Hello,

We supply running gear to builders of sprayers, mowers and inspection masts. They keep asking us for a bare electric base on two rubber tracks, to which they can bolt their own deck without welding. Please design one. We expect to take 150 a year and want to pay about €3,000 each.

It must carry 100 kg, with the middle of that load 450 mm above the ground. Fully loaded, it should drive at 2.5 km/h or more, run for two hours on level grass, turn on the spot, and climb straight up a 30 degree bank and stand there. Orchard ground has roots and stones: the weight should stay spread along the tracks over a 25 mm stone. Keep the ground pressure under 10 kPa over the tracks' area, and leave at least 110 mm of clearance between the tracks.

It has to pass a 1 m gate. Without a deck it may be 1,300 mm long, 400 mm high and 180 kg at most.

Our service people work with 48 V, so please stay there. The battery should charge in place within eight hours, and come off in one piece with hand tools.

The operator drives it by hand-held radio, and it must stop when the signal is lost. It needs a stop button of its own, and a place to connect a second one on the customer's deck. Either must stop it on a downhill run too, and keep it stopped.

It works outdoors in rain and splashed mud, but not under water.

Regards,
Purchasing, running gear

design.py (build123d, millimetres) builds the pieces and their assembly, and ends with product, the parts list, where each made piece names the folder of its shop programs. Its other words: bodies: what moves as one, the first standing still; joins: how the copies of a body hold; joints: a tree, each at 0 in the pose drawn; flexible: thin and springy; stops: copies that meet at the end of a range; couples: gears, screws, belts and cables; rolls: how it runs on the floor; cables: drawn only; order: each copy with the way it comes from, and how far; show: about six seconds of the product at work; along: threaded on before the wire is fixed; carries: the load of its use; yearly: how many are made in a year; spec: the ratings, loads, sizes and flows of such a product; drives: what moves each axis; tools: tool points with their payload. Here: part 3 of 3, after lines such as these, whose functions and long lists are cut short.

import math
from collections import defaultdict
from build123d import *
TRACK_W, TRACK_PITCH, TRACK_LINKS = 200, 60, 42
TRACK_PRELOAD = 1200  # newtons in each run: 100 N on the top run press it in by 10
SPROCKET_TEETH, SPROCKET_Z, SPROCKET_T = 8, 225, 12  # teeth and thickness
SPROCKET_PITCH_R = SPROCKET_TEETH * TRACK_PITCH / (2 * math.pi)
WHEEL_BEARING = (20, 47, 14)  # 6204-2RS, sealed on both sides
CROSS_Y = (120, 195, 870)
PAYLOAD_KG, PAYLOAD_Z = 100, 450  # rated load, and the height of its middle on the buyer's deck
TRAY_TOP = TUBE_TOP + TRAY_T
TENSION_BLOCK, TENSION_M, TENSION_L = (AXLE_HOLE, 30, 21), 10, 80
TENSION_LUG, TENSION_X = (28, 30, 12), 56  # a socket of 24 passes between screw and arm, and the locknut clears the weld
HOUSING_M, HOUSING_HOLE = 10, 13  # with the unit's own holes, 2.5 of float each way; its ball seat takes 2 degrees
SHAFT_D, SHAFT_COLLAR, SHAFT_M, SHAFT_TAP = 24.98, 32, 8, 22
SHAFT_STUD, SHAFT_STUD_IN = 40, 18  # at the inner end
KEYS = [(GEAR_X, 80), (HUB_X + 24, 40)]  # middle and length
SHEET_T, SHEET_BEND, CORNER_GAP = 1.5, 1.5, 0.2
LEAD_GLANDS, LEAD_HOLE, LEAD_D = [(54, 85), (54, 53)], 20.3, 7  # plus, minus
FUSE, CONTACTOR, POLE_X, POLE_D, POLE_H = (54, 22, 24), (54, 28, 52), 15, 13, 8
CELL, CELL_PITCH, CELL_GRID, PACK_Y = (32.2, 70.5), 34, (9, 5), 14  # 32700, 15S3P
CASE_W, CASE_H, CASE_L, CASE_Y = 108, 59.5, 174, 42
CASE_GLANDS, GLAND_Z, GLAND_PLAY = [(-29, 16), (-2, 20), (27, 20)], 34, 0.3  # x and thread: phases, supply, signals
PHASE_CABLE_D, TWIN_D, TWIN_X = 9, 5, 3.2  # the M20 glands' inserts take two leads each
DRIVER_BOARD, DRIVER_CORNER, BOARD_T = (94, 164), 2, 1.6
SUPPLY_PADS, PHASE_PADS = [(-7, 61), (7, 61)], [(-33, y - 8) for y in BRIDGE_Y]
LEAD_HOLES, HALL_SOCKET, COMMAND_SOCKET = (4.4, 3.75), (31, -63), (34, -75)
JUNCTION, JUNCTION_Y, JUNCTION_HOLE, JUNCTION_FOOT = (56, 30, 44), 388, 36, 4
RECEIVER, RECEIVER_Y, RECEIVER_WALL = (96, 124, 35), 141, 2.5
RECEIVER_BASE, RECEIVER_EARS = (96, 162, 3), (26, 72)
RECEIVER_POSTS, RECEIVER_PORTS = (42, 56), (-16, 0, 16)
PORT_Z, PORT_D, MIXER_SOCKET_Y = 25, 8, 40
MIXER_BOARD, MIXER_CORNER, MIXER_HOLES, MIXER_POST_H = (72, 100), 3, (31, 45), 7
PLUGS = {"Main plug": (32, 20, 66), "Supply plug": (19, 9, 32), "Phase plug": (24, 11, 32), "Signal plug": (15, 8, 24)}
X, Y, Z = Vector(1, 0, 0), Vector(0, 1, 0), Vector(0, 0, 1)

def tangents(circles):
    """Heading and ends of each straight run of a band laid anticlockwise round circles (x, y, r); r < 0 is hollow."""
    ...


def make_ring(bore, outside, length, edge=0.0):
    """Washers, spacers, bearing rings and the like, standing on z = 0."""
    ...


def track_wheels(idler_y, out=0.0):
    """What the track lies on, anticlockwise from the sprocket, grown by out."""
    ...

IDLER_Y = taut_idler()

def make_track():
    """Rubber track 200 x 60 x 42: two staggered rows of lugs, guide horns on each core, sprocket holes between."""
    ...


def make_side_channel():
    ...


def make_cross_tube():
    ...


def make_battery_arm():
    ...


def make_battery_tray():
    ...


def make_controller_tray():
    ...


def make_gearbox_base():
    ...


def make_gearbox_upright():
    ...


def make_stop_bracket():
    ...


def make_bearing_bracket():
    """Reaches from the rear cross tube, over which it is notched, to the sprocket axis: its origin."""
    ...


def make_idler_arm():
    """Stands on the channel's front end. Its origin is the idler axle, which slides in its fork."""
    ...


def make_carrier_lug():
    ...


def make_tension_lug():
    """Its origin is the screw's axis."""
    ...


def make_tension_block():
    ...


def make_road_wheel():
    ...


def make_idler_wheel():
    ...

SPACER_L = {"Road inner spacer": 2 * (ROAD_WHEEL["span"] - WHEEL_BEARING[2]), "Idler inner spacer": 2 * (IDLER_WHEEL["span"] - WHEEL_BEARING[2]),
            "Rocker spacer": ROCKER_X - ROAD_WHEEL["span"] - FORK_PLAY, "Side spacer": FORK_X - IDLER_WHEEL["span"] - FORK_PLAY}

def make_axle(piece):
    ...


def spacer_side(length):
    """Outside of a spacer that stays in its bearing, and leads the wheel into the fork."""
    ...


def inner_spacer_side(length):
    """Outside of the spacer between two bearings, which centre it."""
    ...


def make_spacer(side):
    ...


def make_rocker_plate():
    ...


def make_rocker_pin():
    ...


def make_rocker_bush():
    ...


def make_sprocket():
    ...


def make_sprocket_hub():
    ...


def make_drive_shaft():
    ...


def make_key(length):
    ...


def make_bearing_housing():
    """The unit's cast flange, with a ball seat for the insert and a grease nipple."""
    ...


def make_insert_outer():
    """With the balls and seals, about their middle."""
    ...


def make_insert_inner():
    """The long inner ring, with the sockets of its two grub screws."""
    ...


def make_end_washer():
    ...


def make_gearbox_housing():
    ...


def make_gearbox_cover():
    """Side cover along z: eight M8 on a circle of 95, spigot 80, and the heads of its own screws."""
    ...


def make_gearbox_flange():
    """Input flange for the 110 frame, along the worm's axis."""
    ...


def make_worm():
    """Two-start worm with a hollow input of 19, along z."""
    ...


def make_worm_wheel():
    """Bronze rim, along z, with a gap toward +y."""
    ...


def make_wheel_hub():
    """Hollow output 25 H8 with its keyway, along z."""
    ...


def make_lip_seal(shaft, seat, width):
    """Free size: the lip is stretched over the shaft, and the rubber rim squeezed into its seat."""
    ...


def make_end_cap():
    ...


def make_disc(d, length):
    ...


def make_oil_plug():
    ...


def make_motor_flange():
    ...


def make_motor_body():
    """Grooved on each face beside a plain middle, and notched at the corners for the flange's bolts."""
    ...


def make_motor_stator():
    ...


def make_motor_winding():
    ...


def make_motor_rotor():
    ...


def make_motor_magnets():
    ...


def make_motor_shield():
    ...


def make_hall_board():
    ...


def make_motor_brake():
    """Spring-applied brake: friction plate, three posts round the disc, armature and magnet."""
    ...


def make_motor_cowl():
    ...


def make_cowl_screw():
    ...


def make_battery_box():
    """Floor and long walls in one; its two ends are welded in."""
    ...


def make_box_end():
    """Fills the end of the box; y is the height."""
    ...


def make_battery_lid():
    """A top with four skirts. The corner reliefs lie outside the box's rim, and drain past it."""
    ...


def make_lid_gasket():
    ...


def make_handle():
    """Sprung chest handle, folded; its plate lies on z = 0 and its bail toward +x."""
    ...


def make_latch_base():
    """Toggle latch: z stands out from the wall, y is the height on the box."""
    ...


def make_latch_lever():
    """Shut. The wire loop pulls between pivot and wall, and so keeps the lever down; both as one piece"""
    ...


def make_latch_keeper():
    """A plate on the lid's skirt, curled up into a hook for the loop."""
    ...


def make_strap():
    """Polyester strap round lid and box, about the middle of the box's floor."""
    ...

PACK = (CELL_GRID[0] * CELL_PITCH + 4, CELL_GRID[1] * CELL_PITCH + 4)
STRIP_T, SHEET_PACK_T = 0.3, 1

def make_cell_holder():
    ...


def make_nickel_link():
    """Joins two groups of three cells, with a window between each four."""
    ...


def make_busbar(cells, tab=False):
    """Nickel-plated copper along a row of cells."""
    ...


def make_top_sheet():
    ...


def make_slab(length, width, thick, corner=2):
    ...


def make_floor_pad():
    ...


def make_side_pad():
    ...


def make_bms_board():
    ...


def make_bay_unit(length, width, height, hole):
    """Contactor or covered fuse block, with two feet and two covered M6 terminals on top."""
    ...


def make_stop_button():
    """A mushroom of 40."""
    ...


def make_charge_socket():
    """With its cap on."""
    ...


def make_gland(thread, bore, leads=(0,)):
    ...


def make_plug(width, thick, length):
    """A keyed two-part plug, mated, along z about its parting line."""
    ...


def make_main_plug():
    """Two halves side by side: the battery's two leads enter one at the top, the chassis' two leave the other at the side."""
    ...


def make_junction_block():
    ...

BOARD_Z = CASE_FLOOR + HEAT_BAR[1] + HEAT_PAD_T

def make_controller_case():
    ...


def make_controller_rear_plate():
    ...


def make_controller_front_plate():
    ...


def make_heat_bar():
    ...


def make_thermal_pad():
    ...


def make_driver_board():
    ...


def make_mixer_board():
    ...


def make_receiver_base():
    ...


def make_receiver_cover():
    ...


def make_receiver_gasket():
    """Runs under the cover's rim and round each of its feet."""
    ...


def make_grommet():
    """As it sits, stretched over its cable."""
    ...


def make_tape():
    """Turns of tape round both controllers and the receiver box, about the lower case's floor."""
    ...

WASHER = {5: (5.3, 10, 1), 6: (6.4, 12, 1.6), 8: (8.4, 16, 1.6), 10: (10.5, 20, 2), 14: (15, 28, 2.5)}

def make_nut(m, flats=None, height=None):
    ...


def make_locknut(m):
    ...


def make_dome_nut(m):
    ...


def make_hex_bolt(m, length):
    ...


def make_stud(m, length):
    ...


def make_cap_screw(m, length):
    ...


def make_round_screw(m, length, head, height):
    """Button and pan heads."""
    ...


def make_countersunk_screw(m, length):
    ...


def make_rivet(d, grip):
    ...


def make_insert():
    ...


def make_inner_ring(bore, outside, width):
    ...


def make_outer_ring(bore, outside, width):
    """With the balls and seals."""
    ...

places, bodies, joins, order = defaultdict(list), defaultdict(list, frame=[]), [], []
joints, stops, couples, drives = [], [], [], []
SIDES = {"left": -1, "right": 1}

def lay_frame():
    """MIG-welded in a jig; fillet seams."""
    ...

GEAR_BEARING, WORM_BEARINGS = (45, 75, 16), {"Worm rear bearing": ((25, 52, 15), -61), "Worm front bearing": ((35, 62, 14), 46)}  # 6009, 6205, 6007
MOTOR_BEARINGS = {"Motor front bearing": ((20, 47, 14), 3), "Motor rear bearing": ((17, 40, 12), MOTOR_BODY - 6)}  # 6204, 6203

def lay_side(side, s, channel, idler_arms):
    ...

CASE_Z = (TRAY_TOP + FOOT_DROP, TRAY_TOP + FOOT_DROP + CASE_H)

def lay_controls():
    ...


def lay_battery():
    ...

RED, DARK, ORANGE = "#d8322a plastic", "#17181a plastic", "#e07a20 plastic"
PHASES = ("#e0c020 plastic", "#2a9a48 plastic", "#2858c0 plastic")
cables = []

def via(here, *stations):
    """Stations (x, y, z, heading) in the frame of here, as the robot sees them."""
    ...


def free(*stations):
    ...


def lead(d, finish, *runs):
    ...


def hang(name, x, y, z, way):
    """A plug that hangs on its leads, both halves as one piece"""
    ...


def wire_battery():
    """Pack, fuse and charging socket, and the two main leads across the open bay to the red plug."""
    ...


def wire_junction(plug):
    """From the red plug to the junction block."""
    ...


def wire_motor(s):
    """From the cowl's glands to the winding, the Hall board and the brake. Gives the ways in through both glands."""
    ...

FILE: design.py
def wire_controller(s, z):
    """s is the side of its motor; the upper one has the left."""
    upper, board = s < 0, Pos(0, CASE_Y + CASE_L / 2, z + BOARD_Z + BOARD_T)
    phase, supply, signal = (Pos(x, CASE_Y + CASE_L + SHEET_T, z + GLAND_Z) for x, _ in CASE_GLANDS)
    through = lambda gland, x=0: via(gland, (x, -8, 0, Y), (x, 22, 0, Y))
    rise = lambda x, y, high: via(board, (x, y, 0, Z), (x, y + 22, high, Y))
    to_phases, to_signals = wire_motor(s)
    back = Pos(0, JUNCTION_Y - JUNCTION[1] / 2, TRAY_TOP)

    near, far = hang("Supply plug", *((3, 323, 245, (0, 1, -0.9)) if upper else (0, 296, 196, (0, 1, -0.2))))
    for k, finish, pad in zip((-1, 1), (RED, DARK), SUPPLY_PADS):
        lead(TWIN_D, finish, via(board, (*pad, 0, Z)), through(supply, TWIN_X * k), via(near, (-4.5 * k, 0, 0, Z)))
        lead(TWIN_D, finish, via(far, (-4.5 * k, 0, 0, Z)), via(back, (8 * k, 0, 36 if upper else 14, Y)))

    for (x, y), finish, (u, v), high in zip(PHASE_PADS, PHASES, ((0, 2.4), (2.1, -1.2), (-2.1, -1.2)), (38, 31, 25)):
        over_capacitors = via(board, (x, y, 0, Z), (x, y, high - 13, Z), (x, y + 13, high, Y))
        lead(4, finish, over_capacitors, via(phase, (1.6 * u, -32, 1.6 * v + 5, Y), (u, -9, v, Y)))
    near, far = hang("Phase plug", phase.position.X, 262, phase.position.Z, Y)
    lead(PHASE_CABLE_D, DARK, through(phase), via(near, (0, 0, 0, Z)))
    lead(PHASE_CABLE_D, DARK, via(far, (0, 0, 0, Z)), free((-68, 320, 258, (-1, 0.15, -0.2)), (-118, 332, 256, (-1, 0, 0.15))) if upper
         else free((10, 318, 218, (1, 0.15, 0.1)), (118, 334, 250, (1, 0, 0.3))), to_phases)

    near, far = hang("Signal plug", *((-84, 312, 206, (-1, 0.1, 0)) if upper else (90, 344, 214, (1, 0.3, 0.2))))
    lead(TWIN_D, DARK, rise(*HALL_SOCKET, 22), through(signal, -TWIN_X),
         free((26, 300, 250, (0, 1, -0.8)), (-10, 326, 212, (-1, -0.1, -0.3))) if upper else free((30, 280, 200, (0.3, 1, -0.2))), via(near, (0, 0, 0, Z)))
    lead(TWIN_D, DARK, via(far, (0, 0, 0, Z)), free((-156, 326, 228, (-1, 0, 0.8)) if upper else (150, 348, 232, (1, -0.3, 0.6))), to_signals)

    port = wire_port(RECEIVER_PORTS[2 if upper else 1])
    lead(TWIN_D, DARK, port, free((20, 238, 314, (0.2, 1, -0.6)), (28, 258, 288, -Z)) if upper else free((12, 244, 296, (0.1, 0.5, -1)), (16, 254, 258, (0.15, 0.3, -1)), (24, 264, 230, -Z)),
         [(point, -way) for point, way in reversed(rise(*COMMAND_SOCKET, 28) + through(signal, TWIN_X))])


def wire_port(x):
    """From a socket of the mixer board out through its grommet."""
    deck, edge = Pos(x, RECEIVER_Y, CASE_Z[1] + CASE_H + RECEIVER_BASE[2]), RECEIVER[1] / 2
    return via(deck, (0, MIXER_SOCKET_Y, MIXER_POST_H + BOARD_T, Z), (0, edge - 4, PORT_Z, Y), (0, edge + 4, PORT_Z, Y))


CHANNELS, IDLER_ARMS, CROSS_TUBES = lay_frame()
for side_name, sign in SIDES.items():
    lay_side(side_name, sign, CHANNELS[sign], IDLER_ARMS)
lay_controls()
lay_battery()
wire_junction(wire_battery())
wire_controller(1, CASE_Z[0])
wire_controller(-1, CASE_Z[1])
lead(TWIN_D, DARK, wire_port(RECEIVER_PORTS[0]), free((-13, 240, 294, (0, 0.4, -1)), (-12, 246, 262, (0, 0.2, -1)), (-15, 296, 232, (0, 1, -0.1)), (-19, JUNCTION_Y - JUNCTION[1] / 2, TRAY_TOP + 36, (0, 1, -0.3))))


def copies(name, shape):
    return [shape.moved(place) for place in places[name]]


if __name__ == "__main__":
    assembly = Compound(children=[
        *copies("Side channel", make_side_channel()),  # Side channel
        *copies("Cross tube", make_cross_tube()),  # Cross tube
        *copies("Battery arm", make_battery_arm()),  # Battery arm
        *copies("Battery tray", make_battery_tray()),  # Battery tray
        *copies("Controller tray", make_controller_tray()),  # Controller tray
        *copies("Gearbox base", make_gearbox_base()),  # Gearbox base
        *copies("Gearbox upright", make_gearbox_upright()),  # Gearbox upright
        *copies("Bearing bracket", make_bearing_bracket()),  # Bearing bracket
        *copies("Stop bracket", make_stop_bracket()),  # Stop bracket
        *copies("Idler arm", make_idler_arm()),  # Idler arm
        *copies("Carrier lug", make_carrier_lug()),  # Carrier lug
        *copies("Tension lug", make_tension_lug()),  # Tension lug
        *copies("Tension block", make_tension_block()),  # Tension block
        *copies("Type label", make_slab(54, 36, 0.3)),  # Type label
        *copies("Track", make_track()),  # Track
        *copies("Road wheel", make_road_wheel()),  # Road wheel
        *copies("End wheel", make_road_wheel()),  # End wheel
        *copies("Idler wheel", make_idler_wheel()),  # Idler wheel
        *copies("Wheel bearing outer", make_outer_ring(*WHEEL_BEARING)),  # Wheel bearing outer
        *copies("Wheel bearing inner", make_inner_ring(*WHEEL_BEARING)),  # Wheel bearing inner
        *copies("Road inner spacer", make_spacer(inner_spacer_side(SPACER_L["Road inner spacer"]))),  # Road inner spacer
        *copies("Idler inner spacer", make_spacer(inner_spacer_side(SPACER_L["Idler inner spacer"]))),  # Idler inner spacer
        *copies("Rocker spacer", make_spacer(spacer_side(SPACER_L["Rocker spacer"]))),  # Rocker spacer
        *copies("Side spacer", make_spacer(spacer_side(SPACER_L["Side spacer"]))),  # Side spacer
        *copies("Rocker axle", make_axle("Rocker axle")),  # Rocker axle
        *copies("End axle", make_axle("End axle")),  # End axle
        *copies("Top axle", make_axle("Top axle")),  # Top axle
        *copies("Idler axle", make_axle("Idler axle")),  # Idler axle
        *copies("Rocker plate", make_rocker_plate()),  # Rocker plate
        *copies("Rocker pin", make_rocker_pin()),  # Rocker pin
        *copies("Rocker bush", make_rocker_bush()),  # Rocker bush
        *copies("Drive shaft", make_drive_shaft()),  # Drive shaft
        *copies("Long key", make_key(KEYS[0][1])),  # Long key
        *copies("Short key", make_key(KEYS[1][1])),  # Short key
        *copies("Bearing housing", make_bearing_housing()),  # Bearing housing
        *copies("Shaft bearing outer", make_insert_outer()),  # Shaft bearing outer
        *copies("Shaft bearing inner", make_insert_inner()),  # Shaft bearing inner
        *copies("Sprocket hub", make_sprocket_hub()),  # Sprocket hub
        *copies("Sprocket", make_sprocket()),  # Sprocket
        *copies("End washer", make_end_washer()),  # End washer
        *copies("Gearbox housing", make_gearbox_housing()),  # Gearbox housing
        *copies("Gearbox cover", make_gearbox_cover()),  # Gearbox cover
        *copies("Gearbox flange", make_gearbox_flange()),  # Gearbox flange
        *copies("Worm", make_worm()),  # Worm
        *copies("Worm wheel", make_worm_wheel()),  # Worm wheel
        *copies("Wheel hub", make_wheel_hub()),  # Wheel hub
        *copies("Output bearing outer", make_outer_ring(*GEAR_BEARING)),  # Output bearing outer
        *copies("Output bearing inner", make_inner_ring(*GEAR_BEARING)),  # Output bearing inner
        *copies("Worm rear bearing outer", make_outer_ring(*WORM_BEARINGS["Worm rear bearing"][0])),  # Worm rear bearing outer
        *copies("Worm rear bearing inner", make_inner_ring(*WORM_BEARINGS["Worm rear bearing"][0])),  # Worm rear bearing inner
        *copies("Worm front bearing outer", make_outer_ring(*WORM_BEARINGS["Worm front bearing"][0])),  # Worm front bearing outer
        *copies("Worm front bearing inner", make_inner_ring(*WORM_BEARINGS["Worm front bearing"][0])),  # Worm front bearing inner
        *copies("Output seal", make_lip_seal(45, 65, 10)),  # Output seal
        *copies("Input seal", make_lip_seal(35, 62, 7)),  # Input seal
        *copies("End cap", make_end_cap()),  # End cap
        *copies("End cap centre", make_disc(35, 1)),  # End cap centre
        *copies("Oil plug", make_oil_plug()),  # Oil plug
        *copies("Motor flange", make_motor_flange()),  # Motor flange
        *copies("Motor body", make_motor_body()),  # Motor body
        *copies("Motor stator", make_motor_stator()),  # Motor stator
        *copies("Motor winding", make_motor_winding()),  # Motor winding
        *copies("Motor rotor", make_motor_rotor()),  # Motor rotor
        *copies("Motor magnets", make_motor_magnets()),  # Motor magnets
        *copies("Motor shield", make_motor_shield()),  # Motor shield
        *copies("Hall board", make_hall_board()),  # Hall board
        *copies("Motor brake", make_motor_brake()),  # Motor brake
        *copies("Brake disc", make_ring(17, 58, 6.4)),  # Brake disc
        *copies("Motor cowl", make_motor_cowl()),  # Motor cowl
        *copies("Cowl screw", make_cowl_screw()),  # Cowl screw
        *copies("Motor front bearing outer", make_outer_ring(*MOTOR_BEARINGS["Motor front bearing"][0])),  # Motor front bearing outer
        *copies("Motor front bearing inner", make_inner_ring(*MOTOR_BEARINGS["Motor front bearing"][0])),  # Motor front bearing inner
        *copies("Motor rear bearing outer", make_outer_ring(*MOTOR_BEARINGS["Motor rear bearing"][0])),  # Motor rear bearing outer
        *copies("Motor rear bearing inner", make_inner_ring(*MOTOR_BEARINGS["Motor rear bearing"][0])),  # Motor rear bearing inner
        *copies("Controller case", make_controller_case()),  # Controller case
        *copies("Controller rear plate", make_controller_rear_plate()),  # Controller rear plate
        *copies("Controller front plate", make_controller_front_plate()),  # Controller front plate
        *copies("Heat bar", make_heat_bar()),  # Heat bar
        *copies("Thermal pad", make_thermal_pad()),  # Thermal pad
        *copies("Driver board", make_driver_board()),  # Driver board
        *copies("Mixer board", make_mixer_board()),  # Mixer board
        *copies("Receiver base", make_receiver_base()),  # Receiver base
        *copies("Receiver cover", make_receiver_cover()),  # Receiver cover
        *copies("Receiver gasket", make_receiver_gasket()),  # Receiver gasket
        *copies("Grommet", make_grommet()),  # Grommet
        *copies("Tape", make_tape()),  # Tape
        *copies("Junction block", make_junction_block()),  # Junction block
        *copies("Main plug", make_main_plug()),  # Main plug
        *copies("Supply plug", make_plug(*PLUGS["Supply plug"])),  # Supply plug
        *copies("Phase plug", make_plug(*PLUGS["Phase plug"])),  # Phase plug
        *copies("Signal plug", make_plug(*PLUGS["Signal plug"])),  # Signal plug
        *copies("Battery box", make_battery_box()),  # Battery box
        *copies("Box end", make_box_end()),  # Box end
        *copies("Battery lid", make_battery_lid()),  # Battery lid
        *copies("Lid gasket", make_lid_gasket()),  # Lid gasket
        *copies("Handle", make_handle()),  # Handle
        *copies("Latch base", make_latch_base()),  # Latch base
        *copies("Latch lever", make_latch_lever()),  # Latch lever
        *copies("Latch keeper", make_latch_keeper()),  # Latch keeper
        *copies("Strap", make_strap()),  # Strap
        *copies("Floor pad", make_floor_pad()),  # Floor pad
        *copies("Side pad", make_side_pad()),  # Side pad
        *copies("Cell", make_disc(*CELL)),  # Cell
        *copies("Cell holder", make_cell_holder()),  # Cell holder
        *copies("Nickel link", make_nickel_link()),  # Nickel link
        *copies("Nickel bridge", make_busbar(6)),  # Nickel bridge
        *copies("Plus terminal", make_busbar(3)),  # Plus terminal
        *copies("Minus terminal", make_busbar(3, tab=True)),  # Minus terminal
        *copies("Bottom sheet", make_slab(*PACK, SHEET_PACK_T, 6)),  # Bottom sheet
        *copies("Top sheet", make_top_sheet()),  # Top sheet
        *copies("Management board", make_bms_board()),  # Management board
        *copies("Management heat plate", make_slab(150, 80, 2)),  # Management heat plate
        *copies("Fuse holder", make_bay_unit(*FUSE, 4.5)),  # Fuse holder
        *copies("Contactor", make_bay_unit(*CONTACTOR, 5.5)),  # Contactor
        *copies("Stop button", make_stop_button()),  # Stop button

        *copies("Button nut", make_nut(22, 26, 4)),  # Button nut
        *copies("Charge socket", make_charge_socket()),  # Charge socket
        *copies("Gland M16", make_gland(16, PHASE_CABLE_D)),  # Gland M16
        *copies("Gland nut M16", make_nut(16, 20, 4)),  # Gland nut M16
        *copies("Gland M20", make_gland(20, LEAD_D)),  # Gland M20
        *copies("Twin gland M20", make_gland(20, TWIN_D, (-TWIN_X, TWIN_X))),  # Twin gland M20
        *copies("Gland nut M20", make_nut(20, 24, 4)),  # Gland nut M20
        *copies("Dome nut M14", make_dome_nut(14)),  # Dome nut M14
        *copies("Nut M14", make_nut(14)),  # Nut M14
        *copies("Nut M10", make_nut(10)),  # Nut M10
        *copies("Locknut M10", make_locknut(HOUSING_M)),  # Locknut M10
        *copies("Locknut M8", make_locknut(8)),  # Locknut M8
        *copies("Locknut M6", make_locknut(6)),  # Locknut M6
        *copies("Locknut M4", make_locknut(4)),  # Locknut M4
        *copies("Washer M14", make_ring(*WASHER[14])),  # Washer M14
        *copies("Washer M8", make_ring(*WASHER[8])),  # Washer M8
        *copies("Washer M6", make_ring(*WASHER[6])),  # Washer M6
        *copies("Washer M5", make_ring(*WASHER[5])),  # Washer M5
        *copies("Black washer M10", make_ring(*WASHER[10])),  # Black washer M10
        *copies("Button screw M10", make_round_screw(10, 16, 17.5, 5.5)),  # Button screw M10
        *copies("Tension screw", make_hex_bolt(TENSION_M, TENSION_L)),  # Tension screw
        *copies("End bolt", make_hex_bolt(SHAFT_M, 25)),  # End bolt
        *copies("Shaft stud", make_stud(SHAFT_M, SHAFT_STUD)),  # Shaft stud
        *copies("End nut", make_nut(SHAFT_M)),  # End nut
        *copies("Cap screw M10x45", make_cap_screw(HOUSING_M, 45)),  # Cap screw M10x45
        *copies("Cap screw M8x35", make_cap_screw(8, 35)),  # Cap screw M8x35
        *copies("Cap screw M8x30", make_cap_screw(8, 30)),  # Cap screw M8x30
        *copies("Cap screw M8x20", make_cap_screw(8, 20)),  # Cap screw M8x20
        *copies("Cap screw M5x10", make_cap_screw(5, 10)),  # Cap screw M5x10
        *copies("Cap screw M5x8", make_cap_screw(5, 8)),  # Cap screw M5x8
        *copies("Pan screw M3x8", make_round_screw(3, 8, 5.6, 2.4)),  # Pan screw M3x8
        *copies("Tapping screw", make_round_screw(2.9, 9.5, 5.5, 2.4)),  # Tapping screw
        *copies("Countersunk screw M4", make_countersunk_screw(4, 10)),  # Countersunk screw M4
        *copies("Countersunk screw M3", make_countersunk_screw(3, 8)),  # Countersunk screw M3
        *copies("Insert M3", make_insert()),  # Insert M3
        *copies("Stud M6", make_disc(6, 16)),  # Stud M6
        *copies("Stud M4", make_disc(4, 12)),  # Stud M4
        *copies("Rivet", make_rivet(4, 2 * SHEET_T)),  # Rivet
    ])

S235, FREE_CUTTING, STAINLESS, RACE = "mild steel S235", "free-cutting steel 11SMnPb30", "stainless steel 304", "bearing steel 100Cr6"
BLACK, SILVER, WHITE, ZINC, RUBBER = "#111211 paint", "#d2d5d8 paint", "#f2f1ec plastic", "zinc steel", "black rubber"
MIRROR, BLACK_ZINC, YELLOW_ZINC = "#7d868c stainless steel", "#232427 zinc steel", "#c9a557 zinc steel"
GEARBOX = "worm gearbox NMRV 063, ratio 20, oil-filled, with flange for the 110 frame"
FLANGE_UNIT = "self-aligning flange bearing unit UCF205, sealed, with grub screws"
MOTOR = "brushless motor 110 frame, 48 V 1200 W 2200 rpm 29 A, with Hall sensors and spring brake 48 V 6 N m"
CELL_PACK = "LiFePO4 battery pack 15S3P, 48 V 21 Ah, with 100 A protection board (BMS), separate charging port and thermistor"


def made(folder, material, finish):
    return {"folder": folder, "material": material, "finish": finish}


def bought(name, finish, material, grams):
    return {"bought": name, "finish": finish, "material": material, "grams": grams}


def standard(name, finish=None):
    return {"bought": name} | ({"finish": finish} if finish else {})


def thread(male, d, pitch, start, end):
    return {"threads": [{"male": male, "d": d, "pitch": pitch, "from": [0, 0, start], "to": [0, 0, end]}]}


def track_loads():
    """What the left track pulls at the drive's peak: on the sprocket going ahead, and on the idler going back."""
    tight = TRACK_PRELOAD + 1000 * drives[0]["peak"] / SPROCKET_PITCH_R
    down, _, up, top = (Vector(0, math.cos(heading), math.sin(heading)) for heading, _, _ in tangents(track_wheels(IDLER_Y)))
    pulls = {"Sprocket-1": down * tight - top * TRACK_PRELOAD, "Idler wheel-2": (top - up) * tight}
    return [{"on": copy, "newtons": round(pull.length, -2), "way": list(pull.normalized())} for copy, pull in pulls.items()]


def drive_to(left, right, seconds):
    """Turns of each sprocket, and the way that they make."""
    return {"move": {"left track": 360 * left, "right track": 360 * right, "roll": (left + right) / 2 * SPROCKET_TEETH * TRACK_PITCH}, "seconds": seconds}


product = {
    "name": "Rubber tracked robot chassis",
    "yearly": 150,
    "pieces": {
        "Side channel": made("side_channel", S235, BLACK),
        "Cross tube": made("cross_tube", S235, BLACK),
        "Battery arm": made("battery_arm", S235, BLACK),
        "Battery tray": made("battery_tray", S235, BLACK),
        "Controller tray": made("controller_tray", S235, BLACK),
        "Gearbox base": made("gearbox_base", S235, BLACK),
        "Gearbox upright": made("gearbox_upright", S235, BLACK),
        "Bearing bracket": made("bearing_bracket", S235, BLACK),
        "Stop bracket": made("stop_bracket", S235, BLACK),
        "Idler arm": made("idler_arm", S235, BLACK),
        "Carrier lug": made("carrier_lug", S235, BLACK),
        "Tension lug": made("tension_lug", S235, BLACK) | thread(False, TENSION_M, 1.5, 0, TENSION_LUG[2]),
        "Tension block": made("tension_block", FREE_CUTTING, BLACK_ZINC),
        "Type label": bought("self-adhesive type label 54 x 36", "white plastic", "PET", 1),
        "Track": bought("rubber track 200 x 60 x 42, steel cores and cords", "#232425 rubber", "rubber NR", 15000),
        "Road wheel": made("road_wheel", "cast iron", "#d01820 paint"),
        "End wheel": made("road_wheel", "cast iron", BLACK),
        "Idler wheel": made("idler_wheel", "cast iron", BLACK),
        "Wheel bearing outer": standard("BEARING 6204"),
        "Wheel bearing inner": standard("BEARING 6204"),
        "Road inner spacer": made("road_inner_spacer", FREE_CUTTING, ZINC),
        "Idler inner spacer": made("idler_inner_spacer", FREE_CUTTING, ZINC),
        "Rocker spacer": made("rocker_spacer", FREE_CUTTING, BLACK_ZINC),
        "Side spacer": made("side_spacer", FREE_CUTTING, BLACK_ZINC),
        "Rocker axle": made("rocker_axle", "steel C45", ZINC),
        "End axle": made("end_axle", "steel C45", ZINC),
        "Top axle": made("top_axle", "steel C45", ZINC),
        "Idler axle": made("idler_axle", "steel C45", ZINC),
        "Rocker plate": made("rocker_plate", S235, BLACK),
        "Rocker pin": made("rocker_pin", "steel C45", BLACK_ZINC),
        "Rocker bush": bought("flanged sintered bronze bush 20 x 24 x 10", "bronze", "sintered bronze", 11),
        "Drive shaft": made("drive_shaft", "alloy steel 42CrMo4", BLACK_ZINC),
        "Long key": bought("parallel key DIN 6885 A 8 x 7 x 80", "steel", "steel C45", 34),
        "Short key": bought("parallel key DIN 6885 A 8 x 7 x 40", "steel", "steel C45", 17),
        "Bearing housing": bought(FLANGE_UNIT, BLACK, "cast iron", 600),
        "Shaft bearing outer": bought(FLANGE_UNIT, "steel", RACE, 95),
        "Shaft bearing inner": bought(FLANGE_UNIT, "steel", RACE, 105),
        "Sprocket hub": made("sprocket_hub", "steel C45", BLACK_ZINC),
        "Sprocket": made("sprocket", "steel C45", BLACK),
        "End washer": made("end_washer", FREE_CUTTING, YELLOW_ZINC),
        "Gearbox housing": bought(GEARBOX, SILVER, "aluminium A380", 2200),
        "Gearbox cover": bought(GEARBOX, SILVER, "aluminium A380", 260),
        "Gearbox flange": bought(GEARBOX, SILVER, "aluminium A380", 320),
        "Worm": bought(GEARBOX, "steel", "case-hardening steel 16MnCr5", 650),
        "Worm wheel": bought(GEARBOX, "bronze", "phosphor bronze", 450),
        "Wheel hub": bought(GEARBOX, "blackened steel", "cast iron", 1200),
        "Output bearing outer": bought(GEARBOX, "steel", RACE, 165),
        "Output bearing inner": bought(GEARBOX, "steel", RACE, 80),
        "Worm rear bearing outer": bought(GEARBOX, "steel", RACE, 88),
        "Worm rear bearing inner": bought(GEARBOX, "steel", RACE, 40),
        "Worm front bearing outer": bought(GEARBOX, "steel", RACE, 105),
        "Worm front bearing inner": bought(GEARBOX, "steel", RACE, 50),
        "Output seal": bought(GEARBOX, RUBBER, "rubber NBR", 20),
        "Input seal": bought(GEARBOX, RUBBER, "rubber NBR", 18),
        "End cap": bought(GEARBOX, RUBBER, "rubber NBR", 15),
        "End cap centre": bought(GEARBOX, SILVER, "steel DC01", 7),
        "Oil plug": bought(GEARBOX, SILVER, "aluminium 6061-T6", 9),
        "Motor flange": bought(MOTOR, SILVER, "aluminium A380", 420),
        "Motor body": bought(MOTOR, "aluminium", "aluminium 6063-T6", 700),
        "Motor stator": bought(MOTOR, "steel", "electrical steel M270-35A", 1480),
        "Motor winding": bought(MOTOR, "copper", "copper", 900),
        "Motor rotor": bought(MOTOR, "steel", "steel C45", 1080),
        "Motor magnets": bought(MOTOR, "nickel", "neodymium", 220),
        "Motor shield": bought(MOTOR, SILVER, "aluminium A380", 220),
        "Hall board": bought(MOTOR, "green plastic", "FR4", 10),
        "Motor brake": bought(MOTOR, ZINC, S235, 720),
        "Brake disc": bought(MOTOR, "#5a4634 plastic", "bakelite", 40),
        "Motor cowl": bought(MOTOR, "#2c2e33 plastic", "PA6-GF30", 90),
        "Cowl screw": bought(MOTOR, ZINC, S235, 2),
        "Motor front bearing outer": bought(MOTOR, "steel", RACE, 72),
        "Motor front bearing inner": bought(MOTOR, "steel", RACE, 34),
        "Motor rear bearing outer": bought(MOTOR, "steel", RACE, 45),
        "Motor rear bearing inner": bought(MOTOR, "steel", RACE, 20),
        "Controller case": made("controller_case", "aluminium 6063-T6", "aluminium"),
        "Controller rear plate": made("controller_rear_plate", "aluminium 5052-H32", "aluminium"),
        "Controller front plate": made("controller_front_plate", "aluminium 5052-H32", "aluminium"),
        "Heat bar": made("heat_bar", "aluminium 6061-T6", "aluminium"),
        "Thermal pad": made("thermal_pad", "silicone", "grey rubber"),
        "Driver board": made("driver_board", "FR4", "green plastic"),
        "Mixer board": made("mixer_board", "FR4", "green plastic"),
        "Receiver base": made("receiver_base", "PA12", WHITE),
        "Receiver cover": made("receiver_cover", "PA12", WHITE),
        "Receiver gasket": made("receiver_gasket", "foam", "white foam"),
        "Grommet": bought("sealing membrane grommet for a hole of 8, grips cables of 4 to 6", RUBBER, "rubber EPDM", 1),
        "Tape": bought("PVC tape 36 wide", "#141416 plastic", "PVC", 9) | {"flexible": True},
        "Junction block": bought("covered terminal block 100 A: three heavy terminals, two light ones, and two blade fuses 3 A 58 V", "black plastic", "PA6-GF30 V0", 90),
        "Main plug": bought("keyed two-pole battery plug 120 A 60 V, right-angled, mated", "#e0322a plastic", "PC V0", 70),
        "Supply plug": bought("keyed two-pole plug 60 A 60 V, mated", "#e8d44a plastic", "PA6 V0", 14),
        "Phase plug": bought("keyed three-pole plug 60 A 60 V, mated", "#e0402e plastic", "PA6 V0", 16),
        "Signal plug": bought("keyed sealed seven-pole plug 2 A 60 V, mated", "black plastic", "PA6", 5),
        "Battery box": made("battery_box", STAINLESS, MIRROR),
        "Box end": made("box_end", STAINLESS, MIRROR),
        "Battery lid": made("battery_lid", STAINLESS, MIRROR),
        "Lid gasket": made("lid_gasket", "foam", "black foam"),
        "Handle": bought("sprung chest handle 98 x 48", "chrome", STAINLESS, 120),
        "Latch base": bought("toggle latch 70", "chrome", STAINLESS, 12),
        "Latch lever": bought("toggle latch 70", "chrome", STAINLESS, 18),
        "Latch keeper": bought("weld-on hook keeper 16 for a toggle latch", "chrome", STAINLESS, 2),
        "Strap": bought("polyester strap 16 x 0.8", "#1f7a3c plastic", "PET", 12) | {"flexible": True},
        "Floor pad": made("floor_pad", "foam", "black foam"),
        "Side pad": made("side_pad", "foam", "black foam"),
        "Cell": bought(CELL_PACK, "#b455d6 plastic", "steel DC01", 148),
        "Cell holder": bought(CELL_PACK, "black plastic", "PC-ABS V0", 150),
        "Nickel link": bought(CELL_PACK, "nickel", "nickel", 9),
        "Nickel bridge": bought(CELL_PACK, "nickel", "copper", 16),
        "Plus terminal": bought(CELL_PACK, "nickel", "copper", 7),
        "Minus terminal": bought(CELL_PACK, "nickel", "copper", 9),
        "Bottom sheet": bought(CELL_PACK, "#c9c24a plastic", "FR4", 100),
        "Top sheet": bought(CELL_PACK, "#c9c24a plastic", "FR4", 100),
        "Management board": bought(CELL_PACK, "green plastic", "FR4", 90),
        "Management heat plate": bought(CELL_PACK, "aluminium", "aluminium 5052-H32", 65),
        "Fuse holder": bought("covered fuse block 58 V: main fuse 80 A, and a blade fuse 10 A on one outlet", "black plastic", "PA6-GF30 V0", 60),
        "Contactor": bought("sealed DC contactor 100 A, coil 48 V 0.1 A", "black plastic", "PA6-GF30 V0", 220),
        "Stop button": bought("sealed latching stop button 22 mm, normally closed, 60 V 3 A", "red plastic", "PA6", 40) | thread(True, 22, 1, 0, -12),
        "Button nut": bought("panel nut M22 x 1", "black plastic", "PA6", 2) | thread(False, 22, 1, 4, 0),
        "Charge socket": bought("keyed charging socket M16 with screw cap, 2 poles, 60 V 10 A", "nickel", "brass C360", 15) | thread(True, 16, 1.5, 0, -9),
        "Gland M16": bought("cable gland M16 x 1.5 for 5 to 10", "black plastic", "PA6", 6) | thread(True, 16, 1.5, 0, -8),
        "Gland nut M16": bought("gland locknut M16 x 1.5", "black plastic", "PA6", 1) | thread(False, 16, 1.5, 4, 0),
        "Gland M20": bought("cable gland M20 x 1.5 for 6 to 12", "nickel", "brass C360", 30) | thread(True, 20, 1.5, 0, -8),
        "Twin gland M20": bought("cable gland M20 x 1.5 with an insert for 2 x 5", "black plastic", "PA6", 10) | thread(True, 20, 1.5, 0, -8),
        "Gland nut M20": bought("gland locknut M20 x 1.5", "nickel", "brass C360", 6) | thread(False, 20, 1.5, 4, 0),
        "Dome nut M14": standard("DIN1587 M14"),
        "Nut M14": standard("ISO4032 M14"),
        "Nut M10": standard("ISO4032 M10", BLACK_ZINC),
        "Locknut M10": standard("ISO7040 M10"),
        "Locknut M8": standard("ISO7040 M8"),
        "Locknut M6": standard("ISO7040 M6"),
        "Locknut M4": standard("ISO10511 M4"),
        "Washer M14": standard("ISO7089 M14"),
        "Washer M8": standard("ISO7089 M8"),
        "Washer M6": standard("ISO7089 M6"),
        "Washer M5": standard("ISO7089 M5"),
        "Black washer M10": standard("ISO7089 M10", "blackened steel"),
        "Button screw M10": standard("ISO7380 M10x16", "blackened steel"),
        "Tension screw": standard(f"ISO4017 M{TENSION_M}x{TENSION_L}", BLACK_ZINC),
        "End bolt": standard("ISO4017 M8x25", YELLOW_ZINC),
        "Shaft stud": standard(f"ROD M{SHAFT_M}x{SHAFT_STUD}"),
        "End nut": standard("ISO4032 M8", YELLOW_ZINC),
        "Cap screw M10x45": standard("ISO4762 M10x45", "blackened steel"),
        "Cap screw M8x35": standard("ISO4762 M8x35", "blackened steel"),
        "Cap screw M8x30": standard("ISO4762 M8x30", "blackened steel"),
        "Cap screw M8x20": standard("ISO4762 M8x20", "blackened steel"),
        "Cap screw M5x10": standard("ISO4762 M5x10", "blackened steel"),
        "Cap screw M5x8": standard("ISO4762 M5x8", "blackened steel"),
        "Pan screw M3x8": standard("ISO7045 M3x8"),
        "Tapping screw": standard("TAPPING 2.9x9.5"),
        "Countersunk screw M4": standard("ISO10642 M4x10"),
        "Countersunk screw M3": standard("ISO10642 M3x8"),
        "Insert M3": standard("INSERT M3x4"),
        "Stud M6": standard("STUD M6x16"),
        "Stud M4": standard("STUD M4x12"),
        "Rivet": standard("RIVET 4x3"),
    },
    "bodies": dict(bodies),
    "joins": joins,
    "joints": joints,
    "stops": stops,
    "couples": couples,
    "drives": drives,
    "rolls": {"along": [0, 1, 0], "wheels": []},  # it runs on its tracks, and no wheel touches the floor
    "cables": cables,
    "order": order,
    # The load rides on the buyer's deck, which stands on all three cross tubes
    "tools": [{"on": CROSS_TUBES[1], "at": [0, (CROSS_Y[0] + CROSS_Y[2]) / 2, PAYLOAD_Z], "payload_kg": PAYLOAD_KG}],
    "carries": [{"on": CROSS_TUBES, "newtons": PAYLOAD_KG * 10}],
    "spec": {
        "grams": 140000,
        "size": [1170, 880, 350],
        "volts": 48,
        "watts": 2400,
        "loads": [{"joint": drive["joint"], "newton_metres": drive["peak"]} for drive in drives] + track_loads(),
    },
    "show": [drive_to(1.5, 1.5, 2.5), drive_to(2.25, 0.75, 1.5), drive_to(0, 0, 2.5)],
}
